Hi, I'd like us to make a solar pond aerator: a tilting solar panel on a stake that you push into the lawn by hand, with a battery and an air pump. It's for people with a small garden pond or fish tub and no socket outside, whose fish run short of oxygen on warm nights. The sunny spot is often well away from the water, so it has to serve a pond 2.5 m from the stake. Plan on 60,000 a year.

On a full charge it should run for 16 hours at full speed, and one clear summer day should fill it again with the pump still running. I want at least half a litre of air a minute with the air stone half a metre down, through ordinary aquarium tube (4 mm bore, 6 mm outside). The owner needs on/off and a slower setting. The panel should lock at any angle from flat to 60 degrees, in steps of 15 degrees or finer, and stay put in a 20 m/s gust. It lives outdoors from -10 to 45 °C, rated IP64, and shouldn't be louder than 55 dB at a metre. Keep it under 600 g with everything but tube and stones, and let it pack into a carton 210 mm square inside, with nothing lying corner to corner; the owner can plug it together without tools.

We mould plastics and press rubber, and we assemble by hand with screwdrivers and soldering irons. We can't weld plastic, and I don't want a mould with side pulls in more than two directions. The owner must be able to change the battery with a screwdriver.

---

## What a night, a gust and a carton ask for

- **Night:** a small diaphragm pump on a 0.37 W motor draws 0.37 / 3.7 = 100 mA. Sixteen hours need 1,600 mAh.
- **Depth:** half a metre of water is 5 kPa. Moving 0.8 L/min against it takes 0.07 W of the 0.37 W that the motor draws; whether the rest covers the stone, the valves and the motor's own losses is to be tested.
- **Gust:** the panel face is about 0.0325 m². At 20 m/s, 0.5 × 1.2 × 20² × 1.2 × 0.0325 = 9.4 N. I design for 12 N.
- **Carton:** no packed piece may exceed 210 mm, so the stake must come apart.

## Choices that fix the layout

| Choice | Alternative | Why it loses |
|---|---|---|
| Pump in its own box on a 3 m electric lead | Pump in the panel's box, with a long air tube | The motor in its squeezed foam is 29.6 mm across; the panel's box has 17.9 mm inside. The hum would also reach a large, flat panel |
| One lithium cell | Two cells | 5,200 mAh takes 13 h to charge at 0.4 A, and even two 1,800 mAh cells take 9 h, more than a day's good sun |
| Toothed hinge | Smooth friction clamp | See the hinge, below |
| Spike, pole and head that plug together | One-piece stake | The pivot is 249.5 mm above the point; the carton takes 210 mm |
| Plastic pole | Steel tube of the same size | 77 g against 10 g, which uses up the 600 g limit |
| Two pump cups working in turn | One cup with the same stroke | It needs twice the area and puts all the work in half of each turn |

## Filling the cell while the pump runs

Twelve cell strips of about 0.5 V give 6 V. They are monocrystalline: at 18%, their 181 cm² yields 3.25 W, or 0.54 A. The charger is to take 0.4 A and the pump takes 0.1 A, so in full sun both fit. Polycrystalline strips would yield 2.5 W, or 0.42 A. That is 2.9 Ah a day, but a 16 h run and the day's pumping take 3.1 Ah. The board's circuit, still to be designed, should feed the pump from the panel in sunshine, not through the charger, which can then finish its charge properly.

The laminate is 142 × 163 mm in a 183 × 184 mm tray. It is bonded with 0.5 mm foam tape, and the tape has a window behind the battery box, so air separates the hot glass from the cell. The cell sinks 1 mm into the tray's 3 mm floor, which keeps the box 19.5 mm high.

## A hinge that holds when the plastic relaxes

The panel's centre is 28.5 mm up the slope from the pivot, so 12 N gives 0.34 Nm. Fingers put about 0.3 Nm on a 16 mm knob, and an M4 bolt turns that into 0.3 / (0.2 × 0.004) = 375 N at most, since its locking patch drags on the thread.

A smooth clamp at 6.45 mm mean radius and 0.3 friction would hold 0.73 Nm at best. If creep takes half the bolt's pull, 0.36 Nm is left, with no margin. Radial V teeth need only 0.34 / 0.00645 × tan 36° = 38 N to stay in mesh.

There are 32 teeth, so the steps are 11.25°. They are 1.1 mm deep, and two turns of the knob free them by 1.4 mm.

## A stake that plugs together

The pole is a 20 mm tube with 1.5 mm wall. With the panel upright, the wind acts 151 mm above the flange: 1.8 Nm over 375 mm³ is 4.8 MPa in the pole. The spike's waist sees about 13 MPa, or 16 MPa with the panel swivelled in line with a fin. ABS yields at about 40 MPa and PP-GF30 breaks at about 70 MPa, so both bear the gust.

Each spigot is 16.2 mm across and carries ridges 17.3 mm across. They spring the 17 mm bore slightly oval. This takes up ±0.2 mm of bore tolerance and still lets the owner swivel the panel toward the sun.

## Moving air

A crank with a hole slanted at 12° swings a rod, and the rocker on the rod works two silicone cups 6.5 mm either side of centre. The stroke is 2 × 6.5 × sin 12° = 2.7 mm. I count 50 mm² of effective area per cup, between the piston's 38 mm² and the bore's 88 mm²; 2 × 50 × 2.7 × 3,000 rpm sweeps 0.81 L/min.

Inlet flaps are part of the diaphragm; two umbrella valves form the outlets. The nozzle is 5.1 mm across with a 4 mm tip, so the 4 mm tube starts easily and then grips.

## Rain out, hum in

- The panel box has a 3 mm sponge cord squeezed to 2 mm. Ears and bosses set the gap, not the screw torque. Its lead hole and filtered vent face downhill, under the panel.
- The pump box has a 1.5 mm cord squeezed to 1.1 mm, and its filtered intake is high in the end wall.
- The motor floats in a foam sleeve squeezed 35% by lengthwise ribs. A silicone bush keeps the nozzle off the shell. A stop 1 mm behind the pump takes the push when a tube goes on.

## How the pieces are made

At 60,000 a year moulds pay for nearly everything.

| Pieces | Material | Process | What it asks of the shape |
|---|---|---|---|
| Tray, box cover, pump shell, bottom plate | ABS, UV-stable where in the sun | Injection moulding | Draft, cored bosses; side holes in at most two directions |
| Spike, pole head | PP-GF30 | Injection moulding | Hollow spigots; ridges that face the pull |
| Knob | ABS | Moulded over the bolt's head | Hollow end with a web |
| Pole | ABS | Extruded, sawn | One even wall |
| Pump base, cup holder, valve plate, pump cap | ABS | Injection moulding | Flat sealing faces, short core pins for the screw holes |
| Crank, rocker | Acetal | Injection moulding | The crank's slanted hole is drilled in a jig |
| Diaphragm, umbrella valves, button caps, nozzle bush | Silicone | Pressed and cured | Undercuts small enough to strip |
| Bonding tape, cell pad | Foam | Die-cut | One thickness |
| Foam sleeve | EPDM foam | Cut from tube | Plain ends |
| Control board | FR4 | Etched, reflowed | Only the two plug headers underneath |

Bought: laminate, cell with plug, motor, switches, leads with a screw-locked connector, grommets and their clamps, cords, sealant, filters, O-ring, rod, twist tie and fasteners.

## Order of assembly

1. Tape the laminate into the tray and seal its edge.
2. Fit filter, grommet, lead, button caps and board in the cover.
3. Lay cell and cord in the tray, plug in panel and cell, and fix the cover with four screws.
4. Join tray and pole head with nut, bolt and knob.
5. Screw the pump base to the motor and press on the crank. Add the cups with their rocker, then the valve plate and cap, and fix the stack with four long screws.
6. Fit bush and sleeve, slide the pump into its shell, solder the lead and screw on the bottom plate.
7. The owner pushes spike and head into the pole and couples the leads.

## Check against the brief

| Target | Verdict |
|---|---|
| Pond 2.5 m away | Met: lead about 3 m |
| Pushed into the lawn by hand | To be tested in dry, firm soil; if it takes too much force, the spike's fins must be thinner |
| 16 h at full speed | By estimate 2,600 / 100 = 26 h with a new, warm cell and 20.8 h with an aged one at 80% capacity; the current with the stone half a metre down is to be tested. Cold shortens it too. An 1,800 mAh cell of the same size would give only 14.4 h when aged |
| Refilled in a clear summer day | Missed by estimate when the cell is run flat: it takes 2.6 + 1.5 = 4.1 Ah, but 7 h worth of full sun yields 0.54 × 7 = 3.8 Ah. The laminate needs more efficient strips, for well over 4.1 / 7 = 0.59 A, and the charger's setting must be worked out anew with them. After a 16 h run the sun suffices by estimate, since run and 15 h of daylight pumping take 1.6 + 1.5 = 3.1 Ah. That is still to be tested: it needs 4 h at 0.4 A plus the final taper, and the panel feeds cell and pump together only in full sun, square on. Charging also pauses above 45 °C at the cell |
| 0.5 L/min at 0.5 m | To be tested: 0.81 L/min swept, less valve losses and a slower motor on the cell |
| 4 × 6 mm tube | Met: 5.1 mm nozzle |
| On/off and slower setting | Two buttons and their switches are there; circuit and firmware still to be designed and tested |
| Flat to 60°, steps of 15° or finer | Met: locks from flat to 90° in 11.25° steps |
| 20 m/s gust | Met at hinge, pole and spike; to be tested: whether a slanting gust swivels the push fits, and the grip in soft soil |
| -10 to 45 °C | Partly missed: no charging below 0 or above 45 °C at the cell. The cell must allow charging at the heat measured behind the panel in full sun and 45 °C air; if none on sale does, the battery box must stand clear of the hot panel. To the buyer: may charging rest in frost? |
| IP64 | To be tested, above all whether the felt filters keep out fine dust; if they don't, membrane filters must replace them, with a wider intake at the pump to pass its air. The cover's cord is squeezed 33% at the ears, by estimate 27% between them, close to the 25% that sponge needs |
| 55 dB at 1 m | To be tested |
| Under 600 g | Met: 538 g with leads |
| 210 mm carton | Met: the largest piece is 184 mm |
| Tool-free set-up, battery by screwdriver | Met: push fits; four screws and a plug |
| No welding, two side-pull directions | Met: screws, glue and push fits; tray and pump shell need slides to two sides, the other moulds to one at most |

Two weak points stay open until the owner's leaflet, not yet written, warns of them. By estimate the freshly tightened hinge slips at about 50 N on the panel's far edge, and at half that if creep halves the bolt's pull, so it is no handle. The pole joints pull off at about 60 N, so the spike may stay in firm soil and must then be lifted by its flange.

Not yet in the model that follows:

- The make of the cell, chosen once its heat is measured, and a cooler place for it if no cell bears that heat: hold up release.
- The board's circuit, with its charger, and firmware: hold up release.
- The laminate with more efficient strips: holds up release.

The buyer's answer on frost holds it up too, since a no changes the choice of cell.

design.py (build123d, millimetres) builds the pieces and their assembly, and ends with product, the parts list, where each made piece names the folder of its shop programs. Its other words: bodies: what moves as one, the first standing still; joins: how the copies of a body hold; joints: a tree, each at 0 in the pose drawn; after: joints that move first; holds_by: the pair that keeps a setting, or hand, or load; flexible: thin and springy; stops: copies that meet at the end of a range; loops: pins that close a linkage; followers: pushed along until they touch; cables: drawn only; order: each copy with the way it comes from, and how far; show: about six seconds of the product at work; stands: false if it is held, hung or bolted down; mounted: what a wall, door or bench holds; comes_out: pulls right out; slack: loose by nature, but captive; bends: pressed aside as the other moves; in_place: wound, tied or threaded where it sits; limbs: a latch, tab or flap that bends as part of its piece; carries: the load of its use; yearly: how many are made in a year; spec: the ratings, loads, sizes and flows of such a product; turn: leaves its place by turning. Part 1 of 2:

FILE: design.py
"""Solar pond aerator: a tilting panel with battery box on a ground stake, and a diaphragm air pump on a long lead."""
from math import cos, radians, sin, tan

from build123d import *


DRAFT, RIB_DRAFT, RIB, PLAY, GRIP, LIGHT_GRIP = 1, 0.6, 1.3, 0.2, 0.09, 0.04
CUT, KEEP = Mode.SUBTRACT, Mode.INTERSECT
UP, DOWN = (Align.CENTER, Align.CENTER, Align.MIN), (Align.CENTER, Align.CENTER, Align.MAX)

# Tapping screws ST2.2
SCREW_D, SCREW_HEAD_D, SCREW_SHORT, SCREW_LONG = 2.2, 4.2, 6.5, 13
PILOT_D, PILOT_DEPTH, CLEAR_D, BOSS_D = 1.75, 5.6, 2.6, 4.6

# Stake
POLE_D, POLE_WALL, POLE_L = 20, 1.5, 112.5
POLE_BORE = POLE_D - 2 * POLE_WALL
SPIGOT_D, SPIGOT_BORE, SPIGOT_L, SPIKE_FLOOR, HEAD_FLOOR = 16.2, 12.6, 21, 1.5, 3
RIDGE_D, RIDGE_R, RIDGE_SPREAD = POLE_BORE + 0.3, 1, 20  # tight in any bore within 0.2
SPIKE_L, FLANGE_D, FLANGE_T, SPIKE_TURN = 127, 36, 2.4, -45
FLANGE_HOLES, FLANGE_HOLE_D, FLANGE_HOLE_R, FLANGE_HOLE_START = 3, 3.5, 14.5, 135
FIN_R, FIN_ROOT, FIN_EDGE, POINT_L, WAIST = 10, 2.8, 2.5, 58, (83, 111)

# Hinge
TILT, TILT_RANGE = 45, (-69.5, 90)
SHOULDERS = (-72, 90)
EYE_R, PIVOT_H, CHEEK_T, CHEEK_FLOOR, LUG_T, FACE_GAP = 9.25, 10, 6, 2.8, 7, 0.1
PIVOT_Z = SPIKE_L + POLE_L + PIVOT_H
TEETH, TOOTH_IN, TOOTH_OUT, TOOTH_H, TOOTH_ROOT = 32, 4.8, 8.1, 1.1, 0.25
BLADE_T, BLADE_END, DIMPLE_D, DIMPLE_R, DIMPLES = 1.7, 4, 2.8, 5.3, 5  # coring of cheek and lug
BOLT_D, BOLT_L, BOLT_AF, BOLT_PITCH, BOLT_CLEAR, BOLT_SEAT = 4, 16, 7, 0.7, 4.4, 1.5  # ISO 4017 M4
KNOB_D, KNOB_H, KNOB_RIBS, KNOB_HOLLOW_D, KNOB_HOLLOW_H, KNOB_TURNS, KNOB_OFF = 16, 8, 20, 12, 2.5, 2, 7

# Panel tray: z = 0 is its back, y runs up the slope
TRAY_W, TRAY_BOW_W, TRAY_L, TRAY_T, TRAY_WALL, RIM = 164, 183, 184, 6.5, 2, 1.7
BACK_W, BACK_L, BOW_POCKET_L, LUG_Y, LUG_H, LUG_WALL = 148, 169, 144, -28.5, 21, 2.8
TRAY_FLOOR, STAY_X, STAY_H = 3, 4.8, 9  # floor and stays carry the lug
LAMINATE_W, LAMINATE_L, LAMINATE_T, SOLAR_CELLS, TAPE_WINDOW, TAPE_T = 142, 163, 3, 12, (96, 74), 0.5
WINDOW_AT, WINDOW_SIZE, TAB_PITCH = (41, 30), (10, 16), 8

# Control box
BOX_W, BOX_L, BOX_Y, BOX_H, BOX_R, BOX_WALL, BOX_EDGE = 106, 86, 36.5, 19.5, 4.5, 1.6, 3
SEAT_H, EAR_T, EAR_W, EAR_X, EAR_Y, GUSSET_H, GUSSET_T = 4.5, 1.7, 10, 58.5, 24.5, 6, 1.2
GASKET_D, GROOVE_W, GASKET_GAP = 3, 3, 2
VENT_X, VENT_D, FILTER_D, FILTER_T = 31, 4, 10, 0.3
BUTTON_D, BUTTON_X, BUTTON_Y = 15, 11, 15
SKIRT_D, SKIRT_WALL, SKIRT_SQUEEZE, SKIRT_BEAD, STEM_GAP, SWITCH_H, SWITCH_STROKE = 18, 1.4, 0.5, 0.3, 0.3, 5, 0.3
BOARD_W, BOARD_L, BOARD_R, BOARD_T, BOARD_X, BOARD_Y = 66, 44, 2, 1.6, 5, 11  # about the middle of the buttons
BOARD_HOLES = [(-24, 0), (0, -6.5), (27, 0), (13, 24)]
WIRE_PITCH, PUMP_PADS = 4, (-24.5, 14)
PH_PITCH, PH_DEPTH, PH_H, PANEL_PLUG_Y, CELL_PLUG_Y = 2, 6.25, 4.8, 8, 26  # JST PH side-entry headers under the board
CELL_D, CELL_L, CELL_Y, CELL_Z, BAY_H = 18.4, 66, 60, 8.2, 9  # 18650 with tabs
PAD_W, PAD_R, PAD_T, PAD_GAP = 16, 2, 4, 2.8
BOX_INSIDE = BOX_H - BOX_WALL
BOARD_Z = BOX_INSIDE - SWITCH_H - BOARD_T
BUTTON_STROKE = STEM_GAP + SWITCH_STROKE

# Leads
LEAD_D, CORE_D, LEAD_X, LEAD_Z = 3.5, 1.3, -31, 11.3
BOOT_HOLE, BOOT_D, BOOT_L, BOOT_NECK, BOOT_TAIL, BOOT_TAIL_D = 5.6, 8, 11, 1.8, 6.3, 5.2
COUPLING_AT, COUPLING_LEAN, COUPLING_TURN = (42, -63, 97), 14, -45
SLEEVE_D, SLEEVE_L, PLUG_D, PLUG_L, RELIEF_L = 14, 19, 9.6, 16, 10
HANK_AT, HANK_TURN, HANK_L, HANK_W, HANK_RINGS, HANK_LAYERS = (69, -129), 5, 124, 28, 3, 3

# Pump box: z = 0 is the floor, the nozzle points to -x
PUMP_AT, PUMP_TURN = (-72, -143), -7
SHELL_L, SHELL_W, SHELL_TOP, SHELL_R, SHELL_EDGE, SHELL_WALL, SHELL_DRAFT = 83, 47, 38.5, 5, 3.5, 1.8, 2
CROWN_ACROSS, CROWN_ALONG, FOOT_H, SEAM_Z, SEAM, AXIS_Z = 70, 600, 0.8, 2.8, 0.3, 19.5
NOZZLE_D, NOZZLE_BORE, NOZZLE_L, NOZZLE_Y, NOZZLE_TIP_D, NOZZLE_TIP_L = 5.1, 2.2, 14.3, 6.5, 4, 3.5  # for 4 x 6 aquarium tube
NOZZLE_HOLE = 7
BUSH_D, BUSH_T = 10, 2.5
TOWER_X, TOWER_Y, TOWER_TOP, TOWER_ROOF, TOWER_D = SHELL_L / 2 - 6.2, SHELL_W / 2 - 6.2, 20.5, 1.6, 6.6
INTAKE_Y, INTAKE_Z = 8, 27.5  # high in the end wall
LIP_H, REBATE_H, REBATE_WALL, SEAM_CORD, SEAM_GAP = 3.4, 2.4, 1, 1.5, 1.1
FOAM_D, FOAM_BORE, FOAM_L, FOAM_X, FLOAT, CORE_SLIDE = 32, 24, 24, -5.5, 1, 12.4
SADDLE_R, SADDLES = 14.8, [(FOAM_X, 0), (4, 9), (4, -9)]  # front ends of the ribs

# Pump core: z = 0 is the motor's face. Two cups of 50 mm2 with 2.7 mm of stroke sweep 0.8 L/min at 3000 rpm
MOTOR_D, MOTOR_L, MOTOR_BOSS_D, MOTOR_HOLES, MOTOR_X = 24.4, 30.8, 6.4, 17, -9.1  # 370 frame, M3 holes
SHAFT_D, SHAFT_FLAT, SHAFT_L, TERMINAL_Y, TERMINAL_L = 2, 1.6, 5.7, 9, 3.5
STACK_W, STACK_D, STACK_R, STACK_WALL = 29, 26, 3.5, 1.6
BASE_H, BASE_FLOOR, HOLDER_T, SHEET_T, PLATE_T, CAP_T, CAP_SEAT = 17.2, 2, 2.8, 1.2, 2.5, 3.8, 1.9
BEAD_AT, BEAD_W, BEAD_H, TAIL_D, TAIL_L = 0.65, 0.6, 0.35, 1.1, 3.5
CUP_X, CUP_BORE, CUP_WALL, FOLD_Z, FOLD_R, PISTON_Z, STALK_D, STUD_D = 6.5, 10.6, 0.5, -2.4, 0.9, -2, 4, 2.2
CRANK_D, CRANK_Z, SLANT, ROD_D, ROD_L, ROD_REACH, ROD_HOLE, ROD_DEPTH, FUNNEL_D = 7, 2.3, 12, 1.5, 8, 8.9, 1.55, 4.9, 3.2
ROCKER_Z, ROCKER_W, ROCKER_T, HUB_L = 15.3, 5.4, 1.5, 2.2
INLET_Y, INLET_D, FLAP_D, FLAP_T, FLAP_NECK, FLAP_WINDOW_D = 7.6, 1.6, 3.4, 0.8, 1.6, 5.4
DUCT_W, DUCT_H, DUCT_MIDDLE, DUCT_END = 1.8, 1.3, (2.2, 5.7), (4.4, 3.8)
UMBRELLA_D, UMBRELLA_RIM, UMBRELLA_PRESS, STEM_D, OUTLET_D, OUTLET_R = 6.4, 0.25, 0.2, 1.6, 1, 2
RING_BORE, RING_CORD, RING_GAP, RING_SEAT_D, CAP_RIB = 21, 1.5, 1.15, 23.6, (-9, 4)
PISTON_R = CUP_BORE / 2 - 2 * FOLD_R
SHEET_Z = BASE_H + HOLDER_T
PLATE_Z = SHEET_Z + SHEET_T
CAP_Z = PLATE_Z + PLATE_T
CRANK_FACE = Pos(0, 0, ROCKER_Z) * Rot(SLANT, 0, 0) * Pos(0, 0, ROD_DEPTH - ROD_REACH)


def corners(x, y):
    return [(x, y), (-x, y), (-x, -y), (x, -y)]


EARS = corners(EAR_X, EAR_Y)
BUTTONS = [(-BUTTON_X, 0), (BUTTON_X, 0)]
TOWERS = corners(TOWER_X, TOWER_Y)
SHELL_HOLES = [((-SHELL_L / 2, NOZZLE_Y, AXIS_Z), NOZZLE_HOLE), ((SHELL_L / 2, 0, AXIS_Z), BOOT_HOLE), ((SHELL_L / 2, INTAKE_Y, INTAKE_Z), VENT_D)]
STACK_SCREWS = corners(STACK_W / 2 - STACK_R, STACK_D / 2 - STACK_R)
CUPS = [(CUP_X, 0), (-CUP_X, 0)]
INLETS = [(0, INLET_Y), (0, -INLET_Y)]
MOTOR_SCREWS = [(MOTOR_HOLES / 2, 0), (-MOTOR_HOLES / 2, 0)]


# ---------------------------------------------------------------- stake and hinge
def spigot_bore(floor):
    deep = SPIGOT_L - floor
    return turned((0, floor), (SPIGOT_BORE / 2 - deep * tan(radians(DRAFT)), floor), (SPIGOT_BORE / 2, SPIGOT_L), (0, SPIGOT_L))


def spigot(sunk, floor):
    """Hollow plug, z = 0 at the pole's end. Two pairs of ridges spring the tube slightly oval: it pulls off and swivels by hand"""
    body = SPIGOT_D / 2
    with BuildPart() as plug:
        for start in (-RIDGE_SPREAD, RIDGE_SPREAD):
            with PolarLocations(RIDGE_D / 2 - RIDGE_R, 2, start):
                Cylinder(RIDGE_R, SPIGOT_L, align=UP)
        with Locations((0, 0, -sunk)):
            Cylinder(body, SPIGOT_L + sunk, align=UP)
        add(turned((0, -sunk), (POLE_D / 2, -sunk), (POLE_D / 2, SPIGOT_L - 8), (body - 0.4, SPIGOT_L), (0, SPIGOT_L)), mode=KEEP)
        add(spigot_bore(floor), mode=CUT)
    return plug.part


def tooth_ring(play=0):
    """Radial V teeth at full pitch, which stand from the plane x = 0 toward -x; their flanks meet in sharp crests and roots."""
    half_pitch, sunk = tan(radians(180 / TEETH)), 2 * TOOTH_ROOT
    flank = TOOTH_OUT * half_pitch / TOOTH_H
    with BuildPart() as tooth:
        for r in (TOOTH_IN - 1, TOOTH_OUT + 1):
            foot = r * half_pitch + sunk * flank
            with BuildSketch(Plane.YZ.offset(r)):
                Polygon((-foot, -sunk), (foot, -sunk), (0, TOOTH_H * r / TOOTH_OUT), align=None)
        loft()
    with BuildPart() as ring:
        with PolarLocations(0, TEETH):
            add(tooth.part)
        Cylinder(TOOTH_OUT + play, 4 * TOOTH_H, mode=KEEP)
        Cylinder(TOOTH_IN - play, 4 * TOOTH_H, mode=CUT)
    return Pos(-TOOTH_ROOT, 0, 0) * Rot(0, -90, 0) * ring.part


def cheek_core():
    """The blade that cores the cheek's root from the spigot's bore, along its neutral plane; origin on the pivot."""
    with BuildPart() as blade:
        with BuildSketch(Plane.XY.offset(-PIVOT_H - HEAD_FLOOR - 1)):
            with Locations((CHEEK_T / 2, 0)):
                Rectangle(BLADE_T, 9)
        extrude(amount=PIVOT_H + HEAD_FLOOR - BOLT_AF / 2 - 1, taper=RIB_DRAFT)
    return blade.part


def make_spike():
    flange_z = SPIKE_L - FLANGE_T / 2
    with BuildPart() as spike:
        with BuildSketch(Plane.XZ):
            with BuildLine():
                blade = Polyline((0.8, 0), (0, 0), (0, flange_z), (FIN_R, flange_z), (FIN_R, WAIST[1]), (FIN_R - 1, WAIST[1] - 4),
                                 (FIN_R - 1, WAIST[0] + 4), (FIN_R, WAIST[0]), (FIN_R, POINT_L))
                TangentArc(blade @ 1, blade @ 0, tangent=(0, -1))
            make_face()
        revolve(axis=Axis.Z)
        with BuildSketch() as cross:
            with PolarLocations(0, 4):
                Polygon((0, -FIN_ROOT / 2), (FIN_R + 1, -FIN_EDGE / 2), (FIN_R + 1, FIN_EDGE / 2), (0, FIN_ROOT / 2), align=None)
            fillet(cross.vertices().sort_by_distance((0, 0, 0))[:4], 0.7)
        extrude(amount=SPIKE_L, mode=KEEP)
        with BuildPart() as flange:
            with Locations((0, 0, flange_z)):
                Cylinder(FLANGE_D / 2, FLANGE_T + 0.1)
            fillet(flange.edges().filter_by(GeomType.CIRCLE), 1)
            with BuildSketch(Plane.YZ):  # it thins from the parting line outward, for draft
                with Locations((0, flange_z)):
                    Polygon((0, FLANGE_T / 2), (-FLANGE_D, FLANGE_T / 3), (-FLANGE_D, -FLANGE_T / 3),
                            (0, -FLANGE_T / 2), (FLANGE_D, -FLANGE_T / 3), (FLANGE_D, FLANGE_T / 3), align=None)
            extrude(amount=FLANGE_D, both=True, mode=KEEP)
            with PolarLocations(FLANGE_HOLE_R, FLANGE_HOLES, FLANGE_HOLE_START):
                Cylinder(FLANGE_HOLE_D / 2, SPIKE_L + 1, align=UP, mode=CUT)
        with Locations(Pos(0, 0, SPIKE_L) * Rot(0, 0, 90)):
            add(spigot(FLANGE_T / 2, SPIKE_FLOOR))
    return spike.part


def make_pole():
    with BuildPart() as pole:
        with BuildSketch():
            Circle(POLE_D / 2)
            Circle(POLE_BORE / 2, mode=CUT)
        extrude(amount=POLE_L)
    return pole.part


def make_pole_head():
    """Origin on the pivot; the cheek's shoulder seats on the pole's end."""
    with BuildPart() as head:
        with BuildSketch(Plane.YZ):
            Circle(EYE_R)
            Rectangle(2 * EYE_R, PIVOT_H, align=(Align.CENTER, Align.MAX))
        extrude(amount=CHEEK_T, taper=RIB_DRAFT)
        Cylinder(POLE_D / 2 - PLAY, 4 * PIVOT_H, mode=KEEP)
        with Locations(Pos(0, 0, -PIVOT_H) * Rot(180, 0, 0)):
            add(spigot(0.3, HEAD_FLOOR))
        with Locations(Pos(0, 0, 0.3 - PIVOT_H) * Rot(0, -DRAFT, 0)):
            Box(POLE_D, POLE_D, 1, align=(Align.MAX, Align.CENTER, Align.MIN), mode=CUT)
        with BuildSketch(Plane.YZ.offset(CHEEK_T)):  # coring over the nut's boss, where the cheek is little bent
            SlotArc(Edge.make_circle(EYE_R - 3, start_angle=-15, end_angle=195), 1.8)
        extrude(amount=CHEEK_FLOOR + 0.5 - CHEEK_T, taper=DRAFT, mode=CUT)
        add(cheek_core(), mode=CUT)
        with BuildSketch(Plane.YZ.offset(CHEEK_FLOOR)):  # pocket for an ISO 4032 M4 nut
            RegularPolygon((BOLT_AF - GRIP) / 2, 6, major_radius=False)
        extrude(amount=CHEEK_T, taper=-RIB_DRAFT, mode=CUT)
        Cylinder(BOLT_CLEAR / 2, 2 * CHEEK_T, rotation=(0, 90, 0), mode=CUT)
        add(tooth_ring())
    return head.part


def make_knob():
    """Moulded over the bolt's head; z = 0 bears on the lug."""
    with BuildPart() as knob:
        Cone(KNOB_D / 2 - 0.5, KNOB_D / 2 - 0.65, KNOB_H, align=UP)
        chamfer(knob.edges().group_by(Axis.Z)[-1], 0.4)
        with PolarLocations(KNOB_D / 2 - 0.75, KNOB_RIBS):
            Cone(0.8, 0.65, KNOB_H - 1, align=UP)
        with BuildSketch(Plane.XY.offset(KNOB_H)):
            Circle(KNOB_HOLLOW_D / 2)
            Rectangle(KNOB_D, RIB, mode=CUT)
        extrude(amount=-KNOB_HOLLOW_H, taper=2 * DRAFT, mode=CUT)
        with Locations((0, 0, BOLT_SEAT)):
            add(make_bolt(), mode=CUT)
    return knob.part


# ---------------------------------------------------------------- panel and control box
def lug():
    """The tray's hinge lug, origin on the pivot. One shoulder stops the panel upright; the other way the box meets the pole."""
    with BuildPart() as lug:
        with BuildSketch(Plane.XY.offset(-LUG_H)):
            Rectangle(2 * LUG_T + 2, 2 * EYE_R + 2 * LUG_H * sin(radians(DRAFT)))
        extrude(amount=LUG_H, taper=DRAFT)
        Cylinder(EYE_R, 2 * LUG_T, rotation=(0, 90, 0))
        Box(2 * LUG_T, 4 * EYE_R, 2 * LUG_H, mode=KEEP)
        with BuildSketch(Plane.YZ.offset(-FACE_GAP)):
            Circle(EYE_R + 0.5)
            for angle in SHOULDERS:
                Rectangle(2 * EYE_R, LUG_H, align=(Align.CENTER, Align.MIN), rotation=angle)
        extrude(amount=2 * LUG_T, taper=-RIB_DRAFT, mode=CUT)
        add(tooth_ring(PLAY), mode=CUT)
        Cylinder(BOLT_CLEAR / 2, 2 * LUG_T, rotation=(0, 90, 0), mode=CUT)
        with BuildSketch(Plane.ZY.offset(LUG_T)):  # coring under the knob, on the side away from the neck
            with PolarLocations(DIMPLE_R, DIMPLES, -100, 200, endpoint=True):
                Circle(DIMPLE_D / 2)
        extrude(amount=-LUG_T / 2, taper=DRAFT, mode=CUT)
    return lug.part


def box_outline(grow):
    """The cover's outline at its rim, grown all round."""
    with BuildSketch() as outline:
        RectangleRounded(BOX_W + 2 * grow, BOX_L + 2 * grow, BOX_R + grow)
    return outline.sketch


def tray_outline(inset=0):
    x, y = TRAY_W / 2 - inset, TRAY_L / 2 - inset
    with BuildSketch() as outline:
        with BuildLine():
            for side in (1, -1):
                ThreePointArc((side * x, -y), (side * (TRAY_BOW_W / 2 - inset), 0), (side * x, y))
                Line((-x, side * y), (x, side * y))
        make_face()
        fillet(outline.vertices(), 3)
    return outline.sketch

def make_tray():
    deep, groove = TRAY_T - TRAY_WALL, (GROOVE_W - BOX_WALL) / 2
    core_l, blade_z = EYE_R - LUG_WALL - TRAY_WALL / 2, LUG_H - EYE_R - TRAY_FLOOR - 1
    with BuildPart() as tray:
        extrude(tray_outline(), amount=TRAY_T, dir=(0, 0, -1), taper=2 * DRAFT)
        fillet(tray.edges().group_by(Axis.Z)[0], 1.5)
        with BuildSketch() as channels:  # a straight chord rib parts each bow from the channel round the back
            add(tray_outline(RIM))
            Rectangle(TRAY_BOW_W, BOW_POCKET_L, mode=KEEP)
            Rectangle(TRAY_W - 2 * RIM + 2 * RIB, TRAY_L, mode=CUT)
            Rectangle(TRAY_W - 2 * RIM, TRAY_L - 2 * RIM)
            Rectangle(BACK_W, BACK_L, mode=CUT)
            for x, y in corners(1, 1):
                with Locations((x * (BACK_W + TRAY_W - 2 * RIM) / 4, y * (BACK_L + TRAY_L - 2 * RIM) / 4)):
                    Rectangle(TRAY_L - BACK_L, RIB, rotation=45 * x * y, mode=CUT)
        extrude(amount=-deep, taper=DRAFT, mode=CUT)
        with BuildSketch(Plane.XY.offset(-TRAY_FLOOR)):  # pocket for the laminate
            RectangleRounded(BACK_W - 2 * TRAY_WALL, BACK_L - 2 * TRAY_WALL, 1)
        extrude(amount=-deep, taper=-DRAFT, mode=CUT)
        for grow, high, mode in ((groove + RIB, SEAT_H, Mode.ADD), (groove, SEAT_H, CUT),
                                 (groove - GROOVE_W, SEAT_H - 0.3, Mode.ADD), (groove - GROOVE_W - RIB, SEAT_H, CUT)):
            with BuildSketch():  # double wall, with the gasket's groove between; the cover's band seats on the outer one
                with Locations((0, BOX_Y)):
                    add(box_outline(grow))
            extrude(amount=high, taper=-RIB_DRAFT if mode == CUT else RIB_DRAFT, mode=mode)
        with BuildSketch(Plane.XY.shift_origin((0, BOX_Y, 0))):
            with Locations(*EARS):
                Circle(BOSS_D / 2 + 0.6)
            with Locations(*corners((EAR_X + BOX_W / 2 + RIB) / 2, EAR_Y)):
                Rectangle(EAR_X - BOX_W / 2 - RIB, 2 * RIB)
        extrude(amount=SEAT_H, taper=DRAFT)
        with Locations(*[(x, BOX_Y + y, SEAT_H) for x, y in EARS]):
            Hole(PILOT_D / 2, PILOT_DEPTH)
        for grow, mode in ((RIB, Mode.ADD), (0, CUT)):  # bay for the cell and its pad
            with BuildSketch():
                with Locations((PAD_GAP / 2, CELL_Y)):
                    Rectangle(CELL_L + PAD_GAP + 2 * grow, CELL_D + 2 * PLAY + 2 * grow)
            extrude(amount=BAY_H, taper=RIB_DRAFT if grow else -RIB_DRAFT, mode=mode)
        with Locations((PAD_GAP / 2, CELL_Y, CELL_Z)):
            Cylinder(CELL_D / 2, CELL_L + PAD_GAP, rotation=(0, 90, 0), mode=CUT)
        with BuildSketch():  # window for the laminate's tabs
            with Locations(WINDOW_AT):
                RectangleRounded(*WINDOW_SIZE, 2)
        extrude(amount=-TRAY_FLOOR, taper=-3 * DRAFT, mode=CUT)
        with Locations((0, LUG_Y, LUG_H)):
            add(lug())
        with BuildPart():  # two stays tie the lug to the box's wall
            wall_y, lug_y = BOX_Y - BOX_L / 2 - groove - RIB / 2, LUG_Y + EYE_R
            with BuildSketch():
                with Locations((STAY_X, lug_y), (-STAY_X, lug_y)):
                    Rectangle(TRAY_WALL, wall_y - lug_y, align=(Align.CENTER, Align.MIN))
            extrude(amount=STAY_H, taper=RIB_DRAFT)
            split(bisect_by=Plane((0, lug_y, STAY_H), z_dir=(0, STAY_H - SEAT_H + PLAY, wall_y - lug_y)), keep=Keep.BOTTOM)
        with BuildSketch(Plane.XY.offset(-TRAY_FLOOR)):  # the lug's foot is cored from the front, on both sides of a web
            with Locations((0, LUG_Y)):
                with GridLocations(0, core_l + TRAY_WALL, 1, 2):
                    RectangleRounded(2 * (LUG_T - TRAY_WALL), core_l, 1)
        extrude(amount=LUG_H - EYE_R, taper=RIB_DRAFT, mode=CUT)
        with BuildSketch(Plane.XY.offset(blade_z)):  # blades on the cores run up the neck's neutral plane
            with Locations((-LUG_T / 2 - TOOTH_ROOT, LUG_Y)):
                with GridLocations(0, core_l + TRAY_WALL, 1, 2):
                    Rectangle(BLADE_T, core_l - 1.4)
        extrude(amount=LUG_H - BLADE_END - blade_z, taper=RIB_DRAFT, mode=CUT)
    return tray.part


def make_cover():
    """z = 0 is the tray's back; ears and band seat on the tray while the rim squeezes the gasket."""
    button_y = BUTTON_Y - BOX_Y
    with BuildPart() as cover:
        with BuildSketch(Plane.XY.offset(SEAT_H)):
            add(box_outline(0))
        extrude(amount=BOX_H - SEAT_H, taper=2 * DRAFT)
        fillet(cover.edges().group_by(Axis.Z)[-1], BOX_EDGE)
        with BuildSketch(Plane.XY.offset(SEAT_H)):
            add(box_outline(0))
        extrude(amount=GASKET_GAP - SEAT_H, taper=DRAFT)
        with BuildSketch(Plane.XY.offset(SEAT_H)):
            add(box_outline(RIB))
            with Locations((0, EAR_Y), (0, -EAR_Y)):
                SlotCenterToCenter(2 * EAR_X - 2, EAR_W)
        extrude(amount=EAR_T, taper=2 * DRAFT)
        for x, y in corners(1, 1):
            for side in (1, -1):
                with BuildPart():
                    with BuildSketch(Plane.XY.offset(SEAT_H + EAR_T)):
                        with Locations((x * (BOX_W / 2 + 2), y * EAR_Y + side * (EAR_W / 2 - 1))):
                            Rectangle(GUSSET_H + 1, GUSSET_T)
                    extrude(amount=GUSSET_H, taper=DRAFT)
                    split(bisect_by=Plane((x * EAR_X, 0, SEAT_H + EAR_T + 0.5), z_dir=(x, 0, 1.1)), keep=Keep.BOTTOM)
        with BuildPart(mode=CUT) as room:
            with BuildSketch(Plane.XY.offset(GASKET_GAP)):
                add(box_outline(-BOX_WALL))
            extrude(amount=BOX_INSIDE - GASKET_GAP, taper=2 * DRAFT)
            fillet(room.edges().group_by(Axis.Z)[-1], BOX_EDGE - BOX_WALL)
        with Locations(*[(x, y + button_y, BOX_INSIDE - SWITCH_H) for x, y in BOARD_HOLES]):  # board posts
            Cone(BOSS_D / 2, BOSS_D / 2 + 0.1, SWITCH_H, align=UP)
            Cylinder(PILOT_D / 2, PILOT_DEPTH, align=UP, mode=CUT)
        with Locations(*[(x, button_y, BOX_H) for x, _ in BUTTONS]):
            Hole(BUTTON_D / 2, BOX_WALL)
        with Locations(*[(x, y, SEAT_H + EAR_T) for x, y in EARS]):
            Hole(CLEAR_D / 2, EAR_T)
        for x, d in ((LEAD_X, BOOT_HOLE), (VENT_X, VENT_D)):  # the lead's hole and the vent face the ground
            with Locations((x, -BOX_L / 2, LEAD_Z)):
                Cylinder(d / 2, 4 * BOX_WALL, rotation=(90, 0, 0), mode=CUT)
    return cover.part


def make_button():
    """z = 0 is the cover's inside. The skirt stands on the board and presses the flange's bead on the cover; the stem rests clear of the switch."""
    r, skirt, foot = BUTTON_D / 2 - PLAY, SKIRT_D / 2, -SWITCH_H - SKIRT_SQUEEZE
    with BuildPart() as button:
        with BuildSketch(Plane.XZ):
            with BuildLine():
                TangentArc((0, BOX_WALL + 1.3), (r, BOX_WALL + 0.2), tangent=(1, 0))
                Polyline((r, BOX_WALL + 0.2), (r, 0), (skirt - 1.1, 0))
                ThreePointArc((skirt - 1.1, 0), (skirt - 0.7, SKIRT_BEAD), (skirt - 0.3, 0))
                Polyline((skirt - 0.3, 0), (skirt, 0), (skirt, foot), (skirt - SKIRT_WALL, foot), (skirt - SKIRT_WALL, -1), (r - 1, -1),
                         (r - 1, 1.1), (2, 1.9), (1.7, STEM_GAP), (0, STEM_GAP), (0, BOX_WALL + 1.3))
            make_face()
        revolve(axis=Axis.Z)
    return button.part


def make_board():
    """Origin midway between the two switches; three of its screws flank the caps' skirts, and the lead passes beside it"""
    with BuildPart() as board:
        with BuildSketch():
            with Locations((BOARD_X, BOARD_Y)):
                RectangleRounded(BOARD_W, BOARD_L, BOARD_R)
            with Locations(*BOARD_HOLES):
                Circle(CLEAR_D / 2, mode=CUT)
        extrude(amount=BOARD_T)
    return board.part


def make_cell_pad():
    """Takes up the cell's end play, squeezed 30%"""
    with BuildPart() as pad:
        with BuildSketch():
            RectangleRounded(PAD_W, PAD_W, PAD_R)
        extrude(amount=PAD_T)
    return pad.part


def make_bonding_tape():
    """Closed-cell foam, adhesive on both faces. Through it the glass stiffens the tray under the lug and the gasket;
    its window leaves air between the hot glass and the cell"""
    with BuildPart() as tape:
        with BuildSketch():
            RectangleRounded(LAMINATE_W, LAMINATE_L, PAD_R)
            with Locations((0, BOX_Y)):
                RectangleRounded(*TAPE_WINDOW, PAD_R, mode=CUT)
        extrude(amount=TAPE_T)
    return tape.part


# ---------------------------------------------------------------- pump box
def shell_form(inset=0):
    """The crowned, tapering form of the pump shell, or of the room inside it."""
    with BuildPart() as form:
        with BuildSketch(Plane.XY.offset(SEAM_Z)):
            add(shell_outline(inset))
        extrude(amount=SHELL_TOP, taper=SHELL_DRAFT)
        with BuildSketch(Plane(Pos(0, 0, SHELL_TOP - CROWN_ALONG) * Rot(0, -10, 0) * Plane.YZ.location)):
            with Locations(Pos(0, CROWN_ALONG - CROWN_ACROSS) * Rot(0, 0, -90)):
                Circle(CROWN_ACROSS - inset)
        revolve(axis=Axis((0, 0, SHELL_TOP - CROWN_ALONG), (0, 1, 0)), revolution_arc=20, mode=KEEP)
        fillet(form.faces().sort_by(Axis.Z)[-1].edges(), SHELL_EDGE - inset)
    return form.part


def shell_outline(inset):
    """The shell's outline at the seam, drawn in all round."""
    with BuildSketch() as outline:
        RectangleRounded(SHELL_L - 2 * inset, SHELL_W - 2 * inset, SHELL_R - inset)
    return outline.sketch


def saddles(root, thick, end):
    """Three ribs from the height root to the foam sleeve. They run along it, so that it meets no edge as the core slides in"""
    with BuildPart() as ribs:
        with BuildSketch(Plane.XY.offset(root)):
            for x, y in SADDLES:
                with Locations((x, y)):
                    Rectangle(end - x, thick, align=(Align.MIN, Align.CENTER))
        extrude(amount=0.6 * (AXIS_Z - root), taper=RIB_DRAFT)
        with Locations((0, 0, AXIS_Z)):
            Cylinder(SADDLE_R, SHELL_L, rotation=(0, 90, 0), mode=CUT)
    return ribs.part


def make_pump_shell():
    with BuildPart() as shell:
        add(shell_form())
        with BuildPart(mode=CUT):
            add(shell_form(SHELL_WALL))
            with Locations(*[(x, y, TOWER_TOP) for x, y in TOWERS]):  # screw bosses, tied to the sides
                Cone(BOSS_D / 2 - 0.1, BOSS_D / 2 + 0.3, SHELL_TOP, align=UP, mode=CUT)
            with BuildSketch(Plane.XY.offset(TOWER_TOP + 1)):
                with Locations(*corners(TOWER_X, TOWER_Y + 3)):
                    Rectangle(1, 6)
            extrude(amount=SHELL_TOP, taper=-RIB_DRAFT, mode=CUT)
            add(saddles(SHELL_TOP, 1.2, FOAM_X + FOAM_L + CORE_SLIDE), mode=CUT)
        with BuildSketch(Plane.XY.offset(SEAM_Z)):  # rebate for the seam's cord
            add(shell_outline(REBATE_WALL))
        extrude(amount=REBATE_H, taper=SHELL_DRAFT, mode=CUT)
        with Locations(*[(x, y, TOWER_TOP) for x, y in TOWERS]):
            Cone(PILOT_D / 2 + 0.04, PILOT_D / 2 - 0.09, 2 * SCREW_SHORT, align=UP, mode=CUT)
        for place, d in SHELL_HOLES:  # nozzle, lead and intake
            with Locations(place):
                Cylinder(d / 2, 4 * SHELL_WALL, rotation=(0, 90, 0), mode=CUT)
    return shell.part


def make_bottom_plate():
    with BuildPart() as plate:
        with BuildSketch(Plane.XY.offset(SEAM_Z)):
            add(shell_outline(0))
        extrude(amount=FOOT_H - SEAM_Z, taper=SHELL_DRAFT)
        fillet(plate.edges().group_by(Axis.Z)[0], 0.8)
        chamfer(plate.edges().group_by(Axis.Z)[-1], SEAM)
        for inset, mode in ((REBATE_WALL + SEAM_GAP, Mode.ADD), (REBATE_WALL + SEAM_GAP + RIB, CUT)):  # lip that locates the shell and carries the cord
            with BuildSketch(Plane.XY.offset(SEAM_Z)):
                add(shell_outline(inset))
            extrude(amount=LIP_H, taper=-SHELL_DRAFT if mode == CUT else SHELL_DRAFT, mode=mode)
        add(saddles(SEAM_Z, 1.2, FOAM_X + FOAM_L))
        with BuildSketch(Plane.XY.offset(SEAM_Z)):  # the pump base meets this stop only while a tube is pushed on
            with Locations((MOTOR_X + FLOAT + RIB / 2, 0)):
                Rectangle(RIB, STACK_D - 2 * STACK_R)
        extrude(amount=AXIS_Z - MOTOR_D / 2 - FLOAT + PLAY - SEAM_Z, taper=RIB_DRAFT)
        with Locations(*TOWERS):  # hollow screw towers; their ends are the feet
            Cone(TOWER_D / 2 + 0.4, TOWER_D / 2, TOWER_TOP, align=UP)
            Cone(SCREW_HEAD_D / 2 + 0.45, SCREW_HEAD_D / 2 + PLAY, TOWER_TOP - TOWER_ROOF, align=UP, mode=CUT)
            Hole(CLEAR_D / 2)
    return plate.part


def make_foam_sleeve():
    """Carries the motor between the saddles, squeezed 35%; the core's centre of mass lies within its length"""
    with BuildPart() as sleeve:
        with BuildSketch():
            Circle(FOAM_D / 2)
            Circle(FOAM_BORE / 2, mode=CUT)
        extrude(amount=FOAM_L)
    return sleeve.part


def make_nozzle_bush():
    """z = 0 lies on the pump cap. The neck carries the nozzle softly and seals its hole, squeezed 23%; the flange keeps the cap off the wall."""
    bore, neck, end = NOZZLE_D / 2 - 0.05, NOZZLE_HOLE / 2 + 0.15, BUSH_T + SHELL_WALL
    return turned((bore, 0), (BUSH_D / 2, 0), (BUSH_D / 2, BUSH_T), (neck, BUSH_T), (neck, end - 0.6), (neck - 0.35, end), (bore, end))


# ---------------------------------------------------------------- pump core
def stack_outline():
    with BuildSketch() as outline:
        RectangleRounded(STACK_W, STACK_D, STACK_R)
    return outline.sketch


def stack_room(inset):
    """The stack's outline drawn in, and scalloped round the four screws."""
    with BuildSketch() as room:
        Rectangle(STACK_W - 2 * inset, STACK_D - 2 * inset)
        with Locations(*corners(STACK_W / 2, STACK_D / 2)):
            RectangleRounded(2 * (STACK_R + inset + 1), 2 * (STACK_R + inset + 1), inset + 1, mode=CUT)
    return room.sketch


def make_pump_base():
    with BuildPart() as base:
        with BuildSketch(Plane.XY.offset(BASE_H)):
            add(stack_outline())
        extrude(amount=-BASE_H, taper=RIB_DRAFT)
        with BuildSketch(Plane.XY.offset(BASE_H)):
            add(stack_room(STACK_WALL))
        extrude(amount=BASE_FLOOR - BASE_H, taper=RIB_DRAFT, mode=CUT)
        Hole(MOTOR_BOSS_D / 2 + 0.05)
        with Locations(*MOTOR_SCREWS):
            Hole(1.7)
        with Locations(*[(x, y, BASE_H / 2) for x, y in STACK_SCREWS]):
            Cone(PILOT_D / 2 - 0.05, PILOT_D / 2 + 0.04, BASE_H / 2, align=UP, mode=CUT)
            Cone(1.7, 1.5, BASE_H / 2, align=DOWN, mode=CUT)
        with Locations(*INLETS):  # air comes in along a groove under the motor's face
            Hole(1.2)
        with BuildSketch():
            with Locations((0, STACK_D / 2), (0, -STACK_D / 2)):
                SlotCenterToCenter(STACK_D - 2 * INLET_Y, 3.4, rotation=90)
        extrude(amount=BASE_FLOOR / 2, mode=CUT)
    return base.part


def make_crank(drilled=True):
    """In the motor's coordinates. Its top and the rod's greased hole are slanted toward the rocker's centre; a funnel finds the rod.
    The shaft's flat drives it, and the rod's thrust keeps it down on the shaft's end."""
    with BuildPart() as crank:
        with BuildSketch(Plane.XY.offset(CRANK_Z)):
            Circle(CRANK_D / 2)
        extrude(amount=ROCKER_Z - CRANK_Z, taper=DRAFT)
        split(bisect_by=Plane(CRANK_FACE), keep=Keep.BOTTOM)
        with BuildSketch():
            Circle((SHAFT_D - LIGHT_GRIP) / 2)
            with Locations((SHAFT_FLAT, 0)):
                Rectangle(SHAFT_D, SHAFT_D, mode=CUT)
        extrude(amount=SHAFT_L, mode=CUT)
        if drilled:
            with Locations(CRANK_FACE):
                add(turned((0, 1), (FUNNEL_D / 2 + 1, 1), (ROD_HOLE / 2, (ROD_HOLE - FUNNEL_D) / 2), (ROD_HOLE / 2, -ROD_DEPTH),
                           (0, -ROD_DEPTH - 0.3 * ROD_HOLE)), mode=CUT)
    return crank.part


def make_rocker():
    """Origin at the centre that it nods about. The rod bottoms in its hole."""
    with BuildPart() as rocker:
        with BuildSketch():
            SlotCenterToCenter(2 * CUP_X, ROCKER_W)
        extrude(amount=-ROCKER_T)
        with Locations(*CUPS):
            CounterSinkHole(STUD_D / 2, STUD_D / 2 + 0.3)
        with Locations((0, 0, -ROCKER_T)):
            Cone(1.9, 2.1, HUB_L, align=DOWN)
        with Locations((0, 0, -ROD_REACH)):
            Cylinder((ROD_D - LIGHT_GRIP) / 2, ROD_L, align=UP, mode=CUT)
    return rocker.part


def make_cup_holder():
    with BuildPart() as holder:
        extrude(stack_outline(), amount=HOLDER_T + SHEET_T, taper=RIB_DRAFT)
        with BuildSketch(Plane.XY.offset(HOLDER_T)):  # the rim limits the squeeze of the sheet's beads
            add(stack_room(1.2))
        extrude(amount=SHEET_T, mode=CUT)
        with BuildSketch():  # pilot in the base
            add(stack_room(STACK_WALL + 0.1))
            add(stack_room(STACK_WALL + 1.2), mode=CUT)
            Rectangle(STACK_W, CUP_BORE, mode=CUT)
        extrude(amount=-1)
        for d, places in ((CUP_BORE + 2 * CUP_WALL + PLAY, CUPS), (INLET_D, INLETS)):
            with Locations(*places):
                Hole(d / 2)
        with Locations(*STACK_SCREWS):
            Cone(CLEAR_D / 2, CLEAR_D / 2 + 0.06, HOLDER_T + SHEET_T, align=UP, mode=CUT)
    return holder.part


def ducts(cup_d, grow=0):
    """Each flap's window, a circle on its cup, and the groove between them."""
    with BuildSketch() as ducts:
        for side in (1, -1):
            with Locations((0, side * INLET_Y)):
                Circle(FLAP_WINDOW_D / 2 + grow)
            with Locations((side * CUP_X, 0)):
                Circle(cup_d / 2 + grow)
            SlotCenterPoint(side * Vector(DUCT_MIDDLE), side * Vector(DUCT_END), DUCT_W + 2 * grow)
    return ducts.sketch


def make_diaphragm():
    """z = 0 lies on the holder. In each cup a fold rolls with the piston, whose stud is pulled into the rocker by its tail.
    Each cup has an inlet flap, and a narrow bead round both seals on the valve plate."""
    bore, floor, stud = CUP_BORE / 2, ROCKER_Z - SHEET_Z, STUD_D / 2
    head = floor - ROCKER_T
    with BuildPart() as cup:
        with BuildSketch(Plane.XZ):
            with Locations((bore - FOLD_R, FOLD_Z)):
                Circle(FOLD_R + CUP_WALL)
                Circle(FOLD_R, mode=CUT)
                Rectangle(CUP_BORE, CUP_BORE, align=(Align.CENTER, Align.MIN), mode=CUT)
            with Locations((bore, FOLD_Z)):
                Rectangle(CUP_WALL, -FOLD_Z, align=Align.MIN)
            Polygon((0, PISTON_Z), (0, head - 1.8 - TAIL_L), (TAIL_D / 2, head - 1.8 - TAIL_L), (TAIL_D / 2, head - 1.8), (stud + 0.5, head - 0.6),
                    (stud + 0.5, head), (stud, head), (stud, floor), (STALK_D / 2, floor), (STALK_D / 2, PISTON_Z - 0.9),
                    (PISTON_R, PISTON_Z - 0.9), (PISTON_R, PISTON_Z), align=None)
        revolve(axis=Axis.Z)
    with BuildPart() as diaphragm:
        with BuildSketch():
            add(stack_room(1.4))
            with Locations(*CUPS):
                Circle(bore, mode=CUT)
            with PolarLocations(INLET_Y, 2, 90):
                Circle(FLAP_WINDOW_D / 2, mode=CUT)
        extrude(amount=SHEET_T)
        with BuildSketch(Plane.XY.offset(SHEET_T)):
            add(ducts(CUP_BORE, BEAD_AT + BEAD_W))
            add(ducts(CUP_BORE, BEAD_AT), mode=CUT)
        extrude(amount=BEAD_H)
        with BuildSketch():
            with PolarLocations(INLET_Y, 2, 90):
                Circle(FLAP_D / 2)
                Rectangle(FLAP_WINDOW_D / 2 + 0.5, FLAP_NECK, align=(Align.MAX, Align.CENTER))
        extrude(amount=FLAP_T)
        with Locations(*CUPS):
            add(cup.part)
    return diaphragm.part


def make_valve_plate():
    with BuildPart() as plate:
        extrude(stack_outline(), amount=PLATE_T)
        extrude(ducts(FLAP_WINDOW_D), amount=DUCT_H, mode=CUT)  # room for the flaps, and for the valves' heads clear of the pistons
        with Locations(*CUPS):
            Hole(STEM_D / 2)
            with PolarLocations(OUTLET_R, 4):
                Hole(OUTLET_D / 2)
        with Locations(*STACK_SCREWS):
            Hole(CLEAR_D / 2)
    return plate.part


def make_umbrella(tail=0):
    """z = 0 is the seat; the lip is moulded below it, so that it presses. It is pulled in by a tail, which is then snipped off."""
    rim, stem, head = UMBRELLA_D / 2, STEM_D / 2, DUCT_H - PLATE_T
    with BuildPart() as valve:
        with BuildSketch(Plane.XZ):
            Polygon((0, 0.8), (1, 0.8), (rim, UMBRELLA_RIM), (rim, -UMBRELLA_PRESS), (rim - 0.4, -UMBRELLA_PRESS), (stem, 0.3), (stem, head),
                    (stem + 0.35, head), (stem + 0.35, head - 0.5), (TAIL_D / 2, head - 1.1), (TAIL_D / 2, -PLATE_T - tail), (0, -PLATE_T - tail), align=None)
        revolve(axis=Axis.Z)
    return valve.part

def make_pump_cap():
    """Collects the air of both valves; its port is the nozzle."""
    with BuildPart() as cap:
        extrude(stack_outline(), amount=CAP_T, taper=DRAFT)
        with Locations((0, NOZZLE_Y, CAP_T)):
            add(turned((0, 0), (NOZZLE_D / 2 + 0.1, 0), (NOZZLE_D / 2 - 0.02, NOZZLE_L - NOZZLE_TIP_L), (NOZZLE_TIP_D / 2 + 0.25, NOZZLE_L - NOZZLE_TIP_L + 0.3),
                       (NOZZLE_TIP_D / 2, NOZZLE_L), (0, NOZZLE_L)))
        fillet(cap.edges().sort_by(Axis.Z)[-1], 0.3)
        with Locations((0, NOZZLE_Y)):
            Cone(NOZZLE_BORE / 2 + 0.2, NOZZLE_BORE / 2 - 0.05, CAP_T + NOZZLE_L, align=UP, mode=CUT)
        Cylinder(RING_BORE / 2 - 0.1, CAP_T - STACK_WALL, align=UP, mode=CUT)
        Cylinder(RING_SEAT_D / 2, RING_GAP, align=UP, mode=CUT)  # seat of the O-ring 21 x 1.5, which it grips by its outside
        with Locations((0, CAP_RIB[0])):  # backs the valve plate over the land between the cups
            Box(RIB, CAP_RIB[1] - CAP_RIB[0], CAP_T - STACK_WALL, align=(Align.CENTER, Align.MIN, Align.MIN))
        with Locations(*[(x, y, CAP_T) for x, y in STACK_SCREWS]):
            CounterBoreHole(CLEAR_D / 2, SCREW_HEAD_D / 2 + PLAY, CAP_T - CAP_SEAT)
    return cap.part


# ---------------------------------------------------------------- bought parts
def turned(*profile):
    """A solid of revolution about z, from (radius, z) points."""
    with BuildPart() as body:
        with BuildSketch(Plane.XZ):
            Polygon(*profile, align=None)
        revolve(axis=Axis.Z)
    return body.part


def make_screw(d, length, head_d, head_h, point):
    """Pan head with a cross recess."""
    with BuildPart() as screw:
        add(turned((0, -length), (0.2 if point > 1 else d / 2 - point, -length), (d / 2, point - length), (d / 2, 0), (head_d / 2, 0),
                   (head_d / 2, head_h * 0.55), (head_d / 3, head_h), (0, head_h)))
        with BuildSketch(Plane.XY.offset(head_h)):
            Rectangle(d, d / 4)
            Rectangle(d / 4, d)
        extrude(amount=-head_h / 2, mode=CUT)
    return screw.part


def make_bolt():
    with BuildPart() as bolt:
        with BuildSketch():
            RegularPolygon(BOLT_AF / 2, 6, major_radius=False)
        extrude(amount=2.8)
        Cylinder(BOLT_D / 2, BOLT_L, align=DOWN)
    return bolt.part


def make_nut():
    with BuildPart() as nut:
        with BuildSketch():
            RegularPolygon(BOLT_AF / 2, 6, major_radius=False)
            Circle(BOLT_D / 2, mode=CUT)
        extrude(amount=3.2)
    return nut.part


def make_laminate():
    """z = 0 is the backsheet, with two solder tabs; the cell strips face -z"""
    with BuildPart() as laminate:
        Box(LAMINATE_W, LAMINATE_L, LAMINATE_T, align=DOWN)
        with Locations((0, 0, -LAMINATE_T)):
            with GridLocations(0, (LAMINATE_L - 8) / SOLAR_CELLS, 1, SOLAR_CELLS):
                Box(LAMINATE_W - 10, (LAMINATE_L - 8) / SOLAR_CELLS - 1.5, 0.1, align=UP, mode=CUT)
        with Locations(WINDOW_AT):
            with GridLocations(0, TAB_PITCH, 1, 2):
                Box(5, 3, 0.3, align=UP)
    return laminate.part


def make_edge_sealant():
    """Fills the pocket round the laminate, flush with the glass"""
    with BuildPart() as sealant:
        with BuildSketch():
            RectangleRounded(BACK_W - 2 * TRAY_WALL, BACK_L - 2 * TRAY_WALL, 1)
        extrude(amount=TRAY_FLOOR - TRAY_T, taper=-DRAFT)
        Box(LAMINATE_W, LAMINATE_L, 2 * TRAY_T, mode=CUT)
    return sealant.part


def make_cord(outline, d):
    """A sponge cord, joined to a ring and laid along an outline"""
    path = outline.wire()
    with BuildPart() as cord:
        with BuildSketch(Plane(path @ 0, z_dir=path % 0)):
            Circle(d / 2)
        sweep(path=path)
    return cord.part


def make_filter():
    """Lets air through a wall and keeps out splashes and dust"""
    return turned((0, 0), (FILTER_D / 2, 0), (FILTER_D / 2, FILTER_T), (0, FILTER_T))


def make_cell():
    with BuildPart() as cell:
        Cylinder(CELL_D / 2, CELL_L)
        fillet(cell.edges().filter_by(GeomType.CIRCLE), 0.8)
    return cell.part


def make_switch():
    with BuildPart() as switch:
        Box(6, 6, 3.5, align=UP)
        with GridLocations(0, 4.5, 1, 2):
            Box(9, 0.7, 0.3, align=UP)
        with Locations((0, 0, 3.5)):
            Hole(1.8, 0.5 + SWITCH_STROKE)
    return switch.part


def make_plunger():
    return turned((0, 3), (1.75, 3), (1.75, SWITCH_H), (0, SWITCH_H))


def make_boot():
    """Strain-relief grommet: z = 0 is the wall's outside, the barb snaps through to -z."""
    bore, neck, flange = LEAD_D / 2 - 0.1, BOOT_HOLE / 2 + 0.15, BOOT_D / 2
    return turned((bore, -BOOT_TAIL), (BOOT_TAIL_D / 2, -BOOT_TAIL), (BOOT_TAIL_D / 2, -BOOT_NECK - 1.5), (flange - 0.4, -BOOT_NECK),
                  (neck, -BOOT_NECK), (neck, 0), (flange, 0), (flange, 2), (flange - 0.6, 2), (bore + 0.8, BOOT_L), (bore, BOOT_L))


def make_cord_clamp():
    """A ring that crimps the grommet's tail on the sheath, and is too wide for the hole in the wall"""
    bore = BOOT_TAIL_D / 2 - PLAY
    return turned((bore, 0), (bore + 0.9, 0), (bore + 0.9, 3), (bore, 3))


def connector_half():
    """Overmoulded grip and ribbed strain relief, from the sleeve's end up."""
    start = SLEEVE_L / 2
    with BuildPart() as half:
        add(turned((0, start - 1.5), (PLUG_D / 2, start - 1.5), (PLUG_D / 2, start + PLUG_L - 3), (PLUG_D / 2 - 1.3, start + PLUG_L),
                   (LEAD_D / 2 + 0.6, start + PLUG_L + RELIEF_L), (0, start + PLUG_L + RELIEF_L)))
        for k in range(1, 4):
            with BuildSketch(Plane.XY.offset(start + PLUG_L + 2.3 * k - 1)):
                Circle(PLUG_D / 2)
                Circle(LEAD_D / 2 + 0.4, mode=CUT)
                Rectangle(1, PLUG_D, rotation=90 * k, mode=CUT)
            extrude(amount=1, mode=CUT)
        for k in range(7):
            with Locations((0, 0, start + 2 + 1.3 * k)):
                with PolarLocations(PLUG_D / 2, 2):
                    Box(1.4, PLUG_D, 0.6, mode=CUT)
        with Locations((0, -PLUG_D / 2, start + PLUG_L - 4.5)):
            Sphere(0.8, mode=CUT)
    return half.part


def make_plug():
    with BuildPart() as plug:
        add(connector_half())
        add(turned((0, -6), (2.75, -6), (2.75, 4), (SLEEVE_D / 2 - 1.3, 4), (SLEEVE_D / 2 - 1.3, SLEEVE_L / 2 - 1.5), (0, SLEEVE_L / 2 - 1.5)))  # 5.5 x 2.1 barrel
    return plug.part


def make_socket():
    with BuildPart() as socket:
        add(connector_half(), rotation=(180, 0, 0))
        add(turned((0, 1.5 - SLEEVE_L / 2), (6, 1.5 - SLEEVE_L / 2), (6, 4), (2.75, 4), (2.75, -6), (0, -6)))  # M12 thread
    return socket.part


def make_lock_sleeve():
    end = SLEEVE_L / 2
    with BuildPart() as sleeve:
        add(turned((6, -end), (SLEEVE_D / 2, -end), (SLEEVE_D / 2, end - 0.8), (SLEEVE_D / 2 - 0.8, end), (PLUG_D / 2 + 0.3, end),
                   (PLUG_D / 2 + 0.3, end - 1.5), (6, end - 1.5)))
        with PolarLocations(SLEEVE_D / 2, 8):
            Cylinder(0.6, SLEEVE_L - 3)
    return sleeve.part


def make_twist_tie():
    """Wire tie round the hank's waist, which runs along y."""
    wide, high = 2 * HANK_RINGS * LEAD_D + 1.4, (HANK_LAYERS + 1) * LEAD_D + 1.4
    with BuildPart() as tie:
        with BuildSketch(Plane.XZ):
            with Locations((0, high / 2)):
                RectangleRounded(wide + 1, high, 3)
                RectangleRounded(wide - 1, high - 1.4, 2, mode=CUT)
        extrude(amount=1, both=True)
        with Locations(*[(wide / 2 - 3, -1.8 * k, high) for k in range(6)]):
            Sphere(1.3)
    return tie.part


def make_motor():
    with BuildPart() as motor:
        Cylinder(MOTOR_D / 2, MOTOR_L, align=DOWN)
        with Locations((0, 0, -MOTOR_L - 2)):
            Cylinder(MOTOR_BOSS_D / 2, MOTOR_L + 3.7, align=UP)
        with Locations((0, TERMINAL_Y, -MOTOR_L), (0, -TERMINAL_Y, -MOTOR_L)):
            Box(2, 0.5, TERMINAL_L, align=DOWN)
        with Locations(*MOTOR_SCREWS):
            Cylinder(1.5, 3.5, align=DOWN, mode=CUT)
        Cylinder(SHAFT_D / 2 + 0.02, 12, mode=CUT)
    return motor.part


def make_motor_shaft():
    with BuildPart() as shaft:
        with Locations((0, 0, SHAFT_L)):
            Cylinder(SHAFT_D / 2, SHAFT_L + 6, align=DOWN)
        with Locations((SHAFT_FLAT, 0, CRANK_Z)):
            Box(SHAFT_D, SHAFT_D, SHAFT_L, align=UP, mode=CUT)
    return shaft.part


def make_rod():
    return turned((0, 0), (ROD_D / 2 - 0.15, 0), (ROD_D / 2, 0.15), (ROD_D / 2, ROD_L - 0.15), (ROD_D / 2 - 0.15, ROD_L), (0, ROD_L))


def make_o_ring():
    with BuildPart() as ring:
        Torus((RING_BORE + RING_CORD) / 2, RING_CORD / 2)
    return ring.part


# ---------------------------------------------------------------- places
PIVOT = Pos(0, 0, PIVOT_Z)
PANEL = PIVOT * Rot(180 - TILT, 0, 0) * Pos(0, -LUG_Y, -LUG_H)
KNOB = PIVOT * Rot(0, -90, 0) * Pos(0, 0, LUG_T) * Rot(0, 0, 10)
LAMINATE = PANEL * Pos(0, 0, -TRAY_FLOOR - TAPE_T)
BOX = PANEL * Pos(0, BOX_Y)
BOARD = PANEL * Pos(0, BUTTON_Y, BOARD_Z)
CELL = PANEL * Pos(0, CELL_Y, CELL_Z) * Rot(0, 90, 0)
BOX_BOOT = BOX * Pos(LEAD_X, 0.3 - BOX_L / 2, LEAD_Z) * Rot(90, 0, 0)
COUPLING = Pos(COUPLING_AT) * Rot(0, 0, COUPLING_TURN) * Rot(0, -COUPLING_LEAN, 0)
HANK = Pos(HANK_AT) * Rot(0, 0, HANK_TURN)
PUMP = Pos(PUMP_AT) * Rot(0, 0, PUMP_TURN)
CORE = PUMP * Pos(MOTOR_X, 0, AXIS_Z) * Rot(0, -90, 0)
ROCKER = CORE * Pos(0, 0, ROCKER_Z) * Rot(SLANT, 0, 0)
PUMP_BOOT = PUMP * Pos(SHELL_L / 2 - 0.6, 0, AXIS_Z) * Rot(0, 90, 0)
BOOTS = (BOX_BOOT, PUMP_BOOT)
VENT = BOX * Pos(VENT_X, BOX_WALL - BOX_L / 2 + (LEAD_Z - GASKET_GAP) * tan(radians(2 * DRAFT)), LEAD_Z) * Rot(-90 - 2 * DRAFT, 0, 0)
INTAKE = PUMP * Pos(SHELL_L / 2 - SHELL_WALL - (INTAKE_Z - SEAM_Z) * tan(radians(SHELL_DRAFT)), INTAKE_Y, INTAKE_Z) * Rot(0, -90 - SHELL_DRAFT, 0)

if __name__ == "__main__":
    screw, long_screw = (make_screw(SCREW_D, length, SCREW_HEAD_D, 1.83, 1.76) for length in (SCREW_SHORT, SCREW_LONG))
    motor_screw, button, switch, plunger = make_screw(3, 5, 5.6, 2.4, 0.36), make_button(), make_switch(), make_plunger()
    boot, cord_clamp, umbrella, vent_filter = make_boot(), make_cord_clamp(), make_umbrella(), make_filter()
    assembly = Compound(children=[
        Rot(0, 0, SPIKE_TURN) * make_spike(),  # Spike-1
        Pos(0, 0, SPIKE_L) * make_pole(),  # Pole-1
        PIVOT * make_pole_head(),  # Pole head-1
        PIVOT * Plane.YZ.offset(CHEEK_FLOOR).location * make_nut(),  # Pivot nut-1
        KNOB * make_knob(),  # Knob-1
        KNOB * Pos(0, 0, BOLT_SEAT) * make_bolt(),  # Pivot bolt-1
        PANEL * make_tray(),  # Panel tray-1
        LAMINATE * make_bonding_tape(),  # Bonding tape-1
        LAMINATE * make_laminate(),  # Solar laminate-1
        PANEL * Pos(0, 0, -TRAY_FLOOR) * make_edge_sealant(),  # Edge sealant-1
        CELL * make_cell(),  # Cell-1
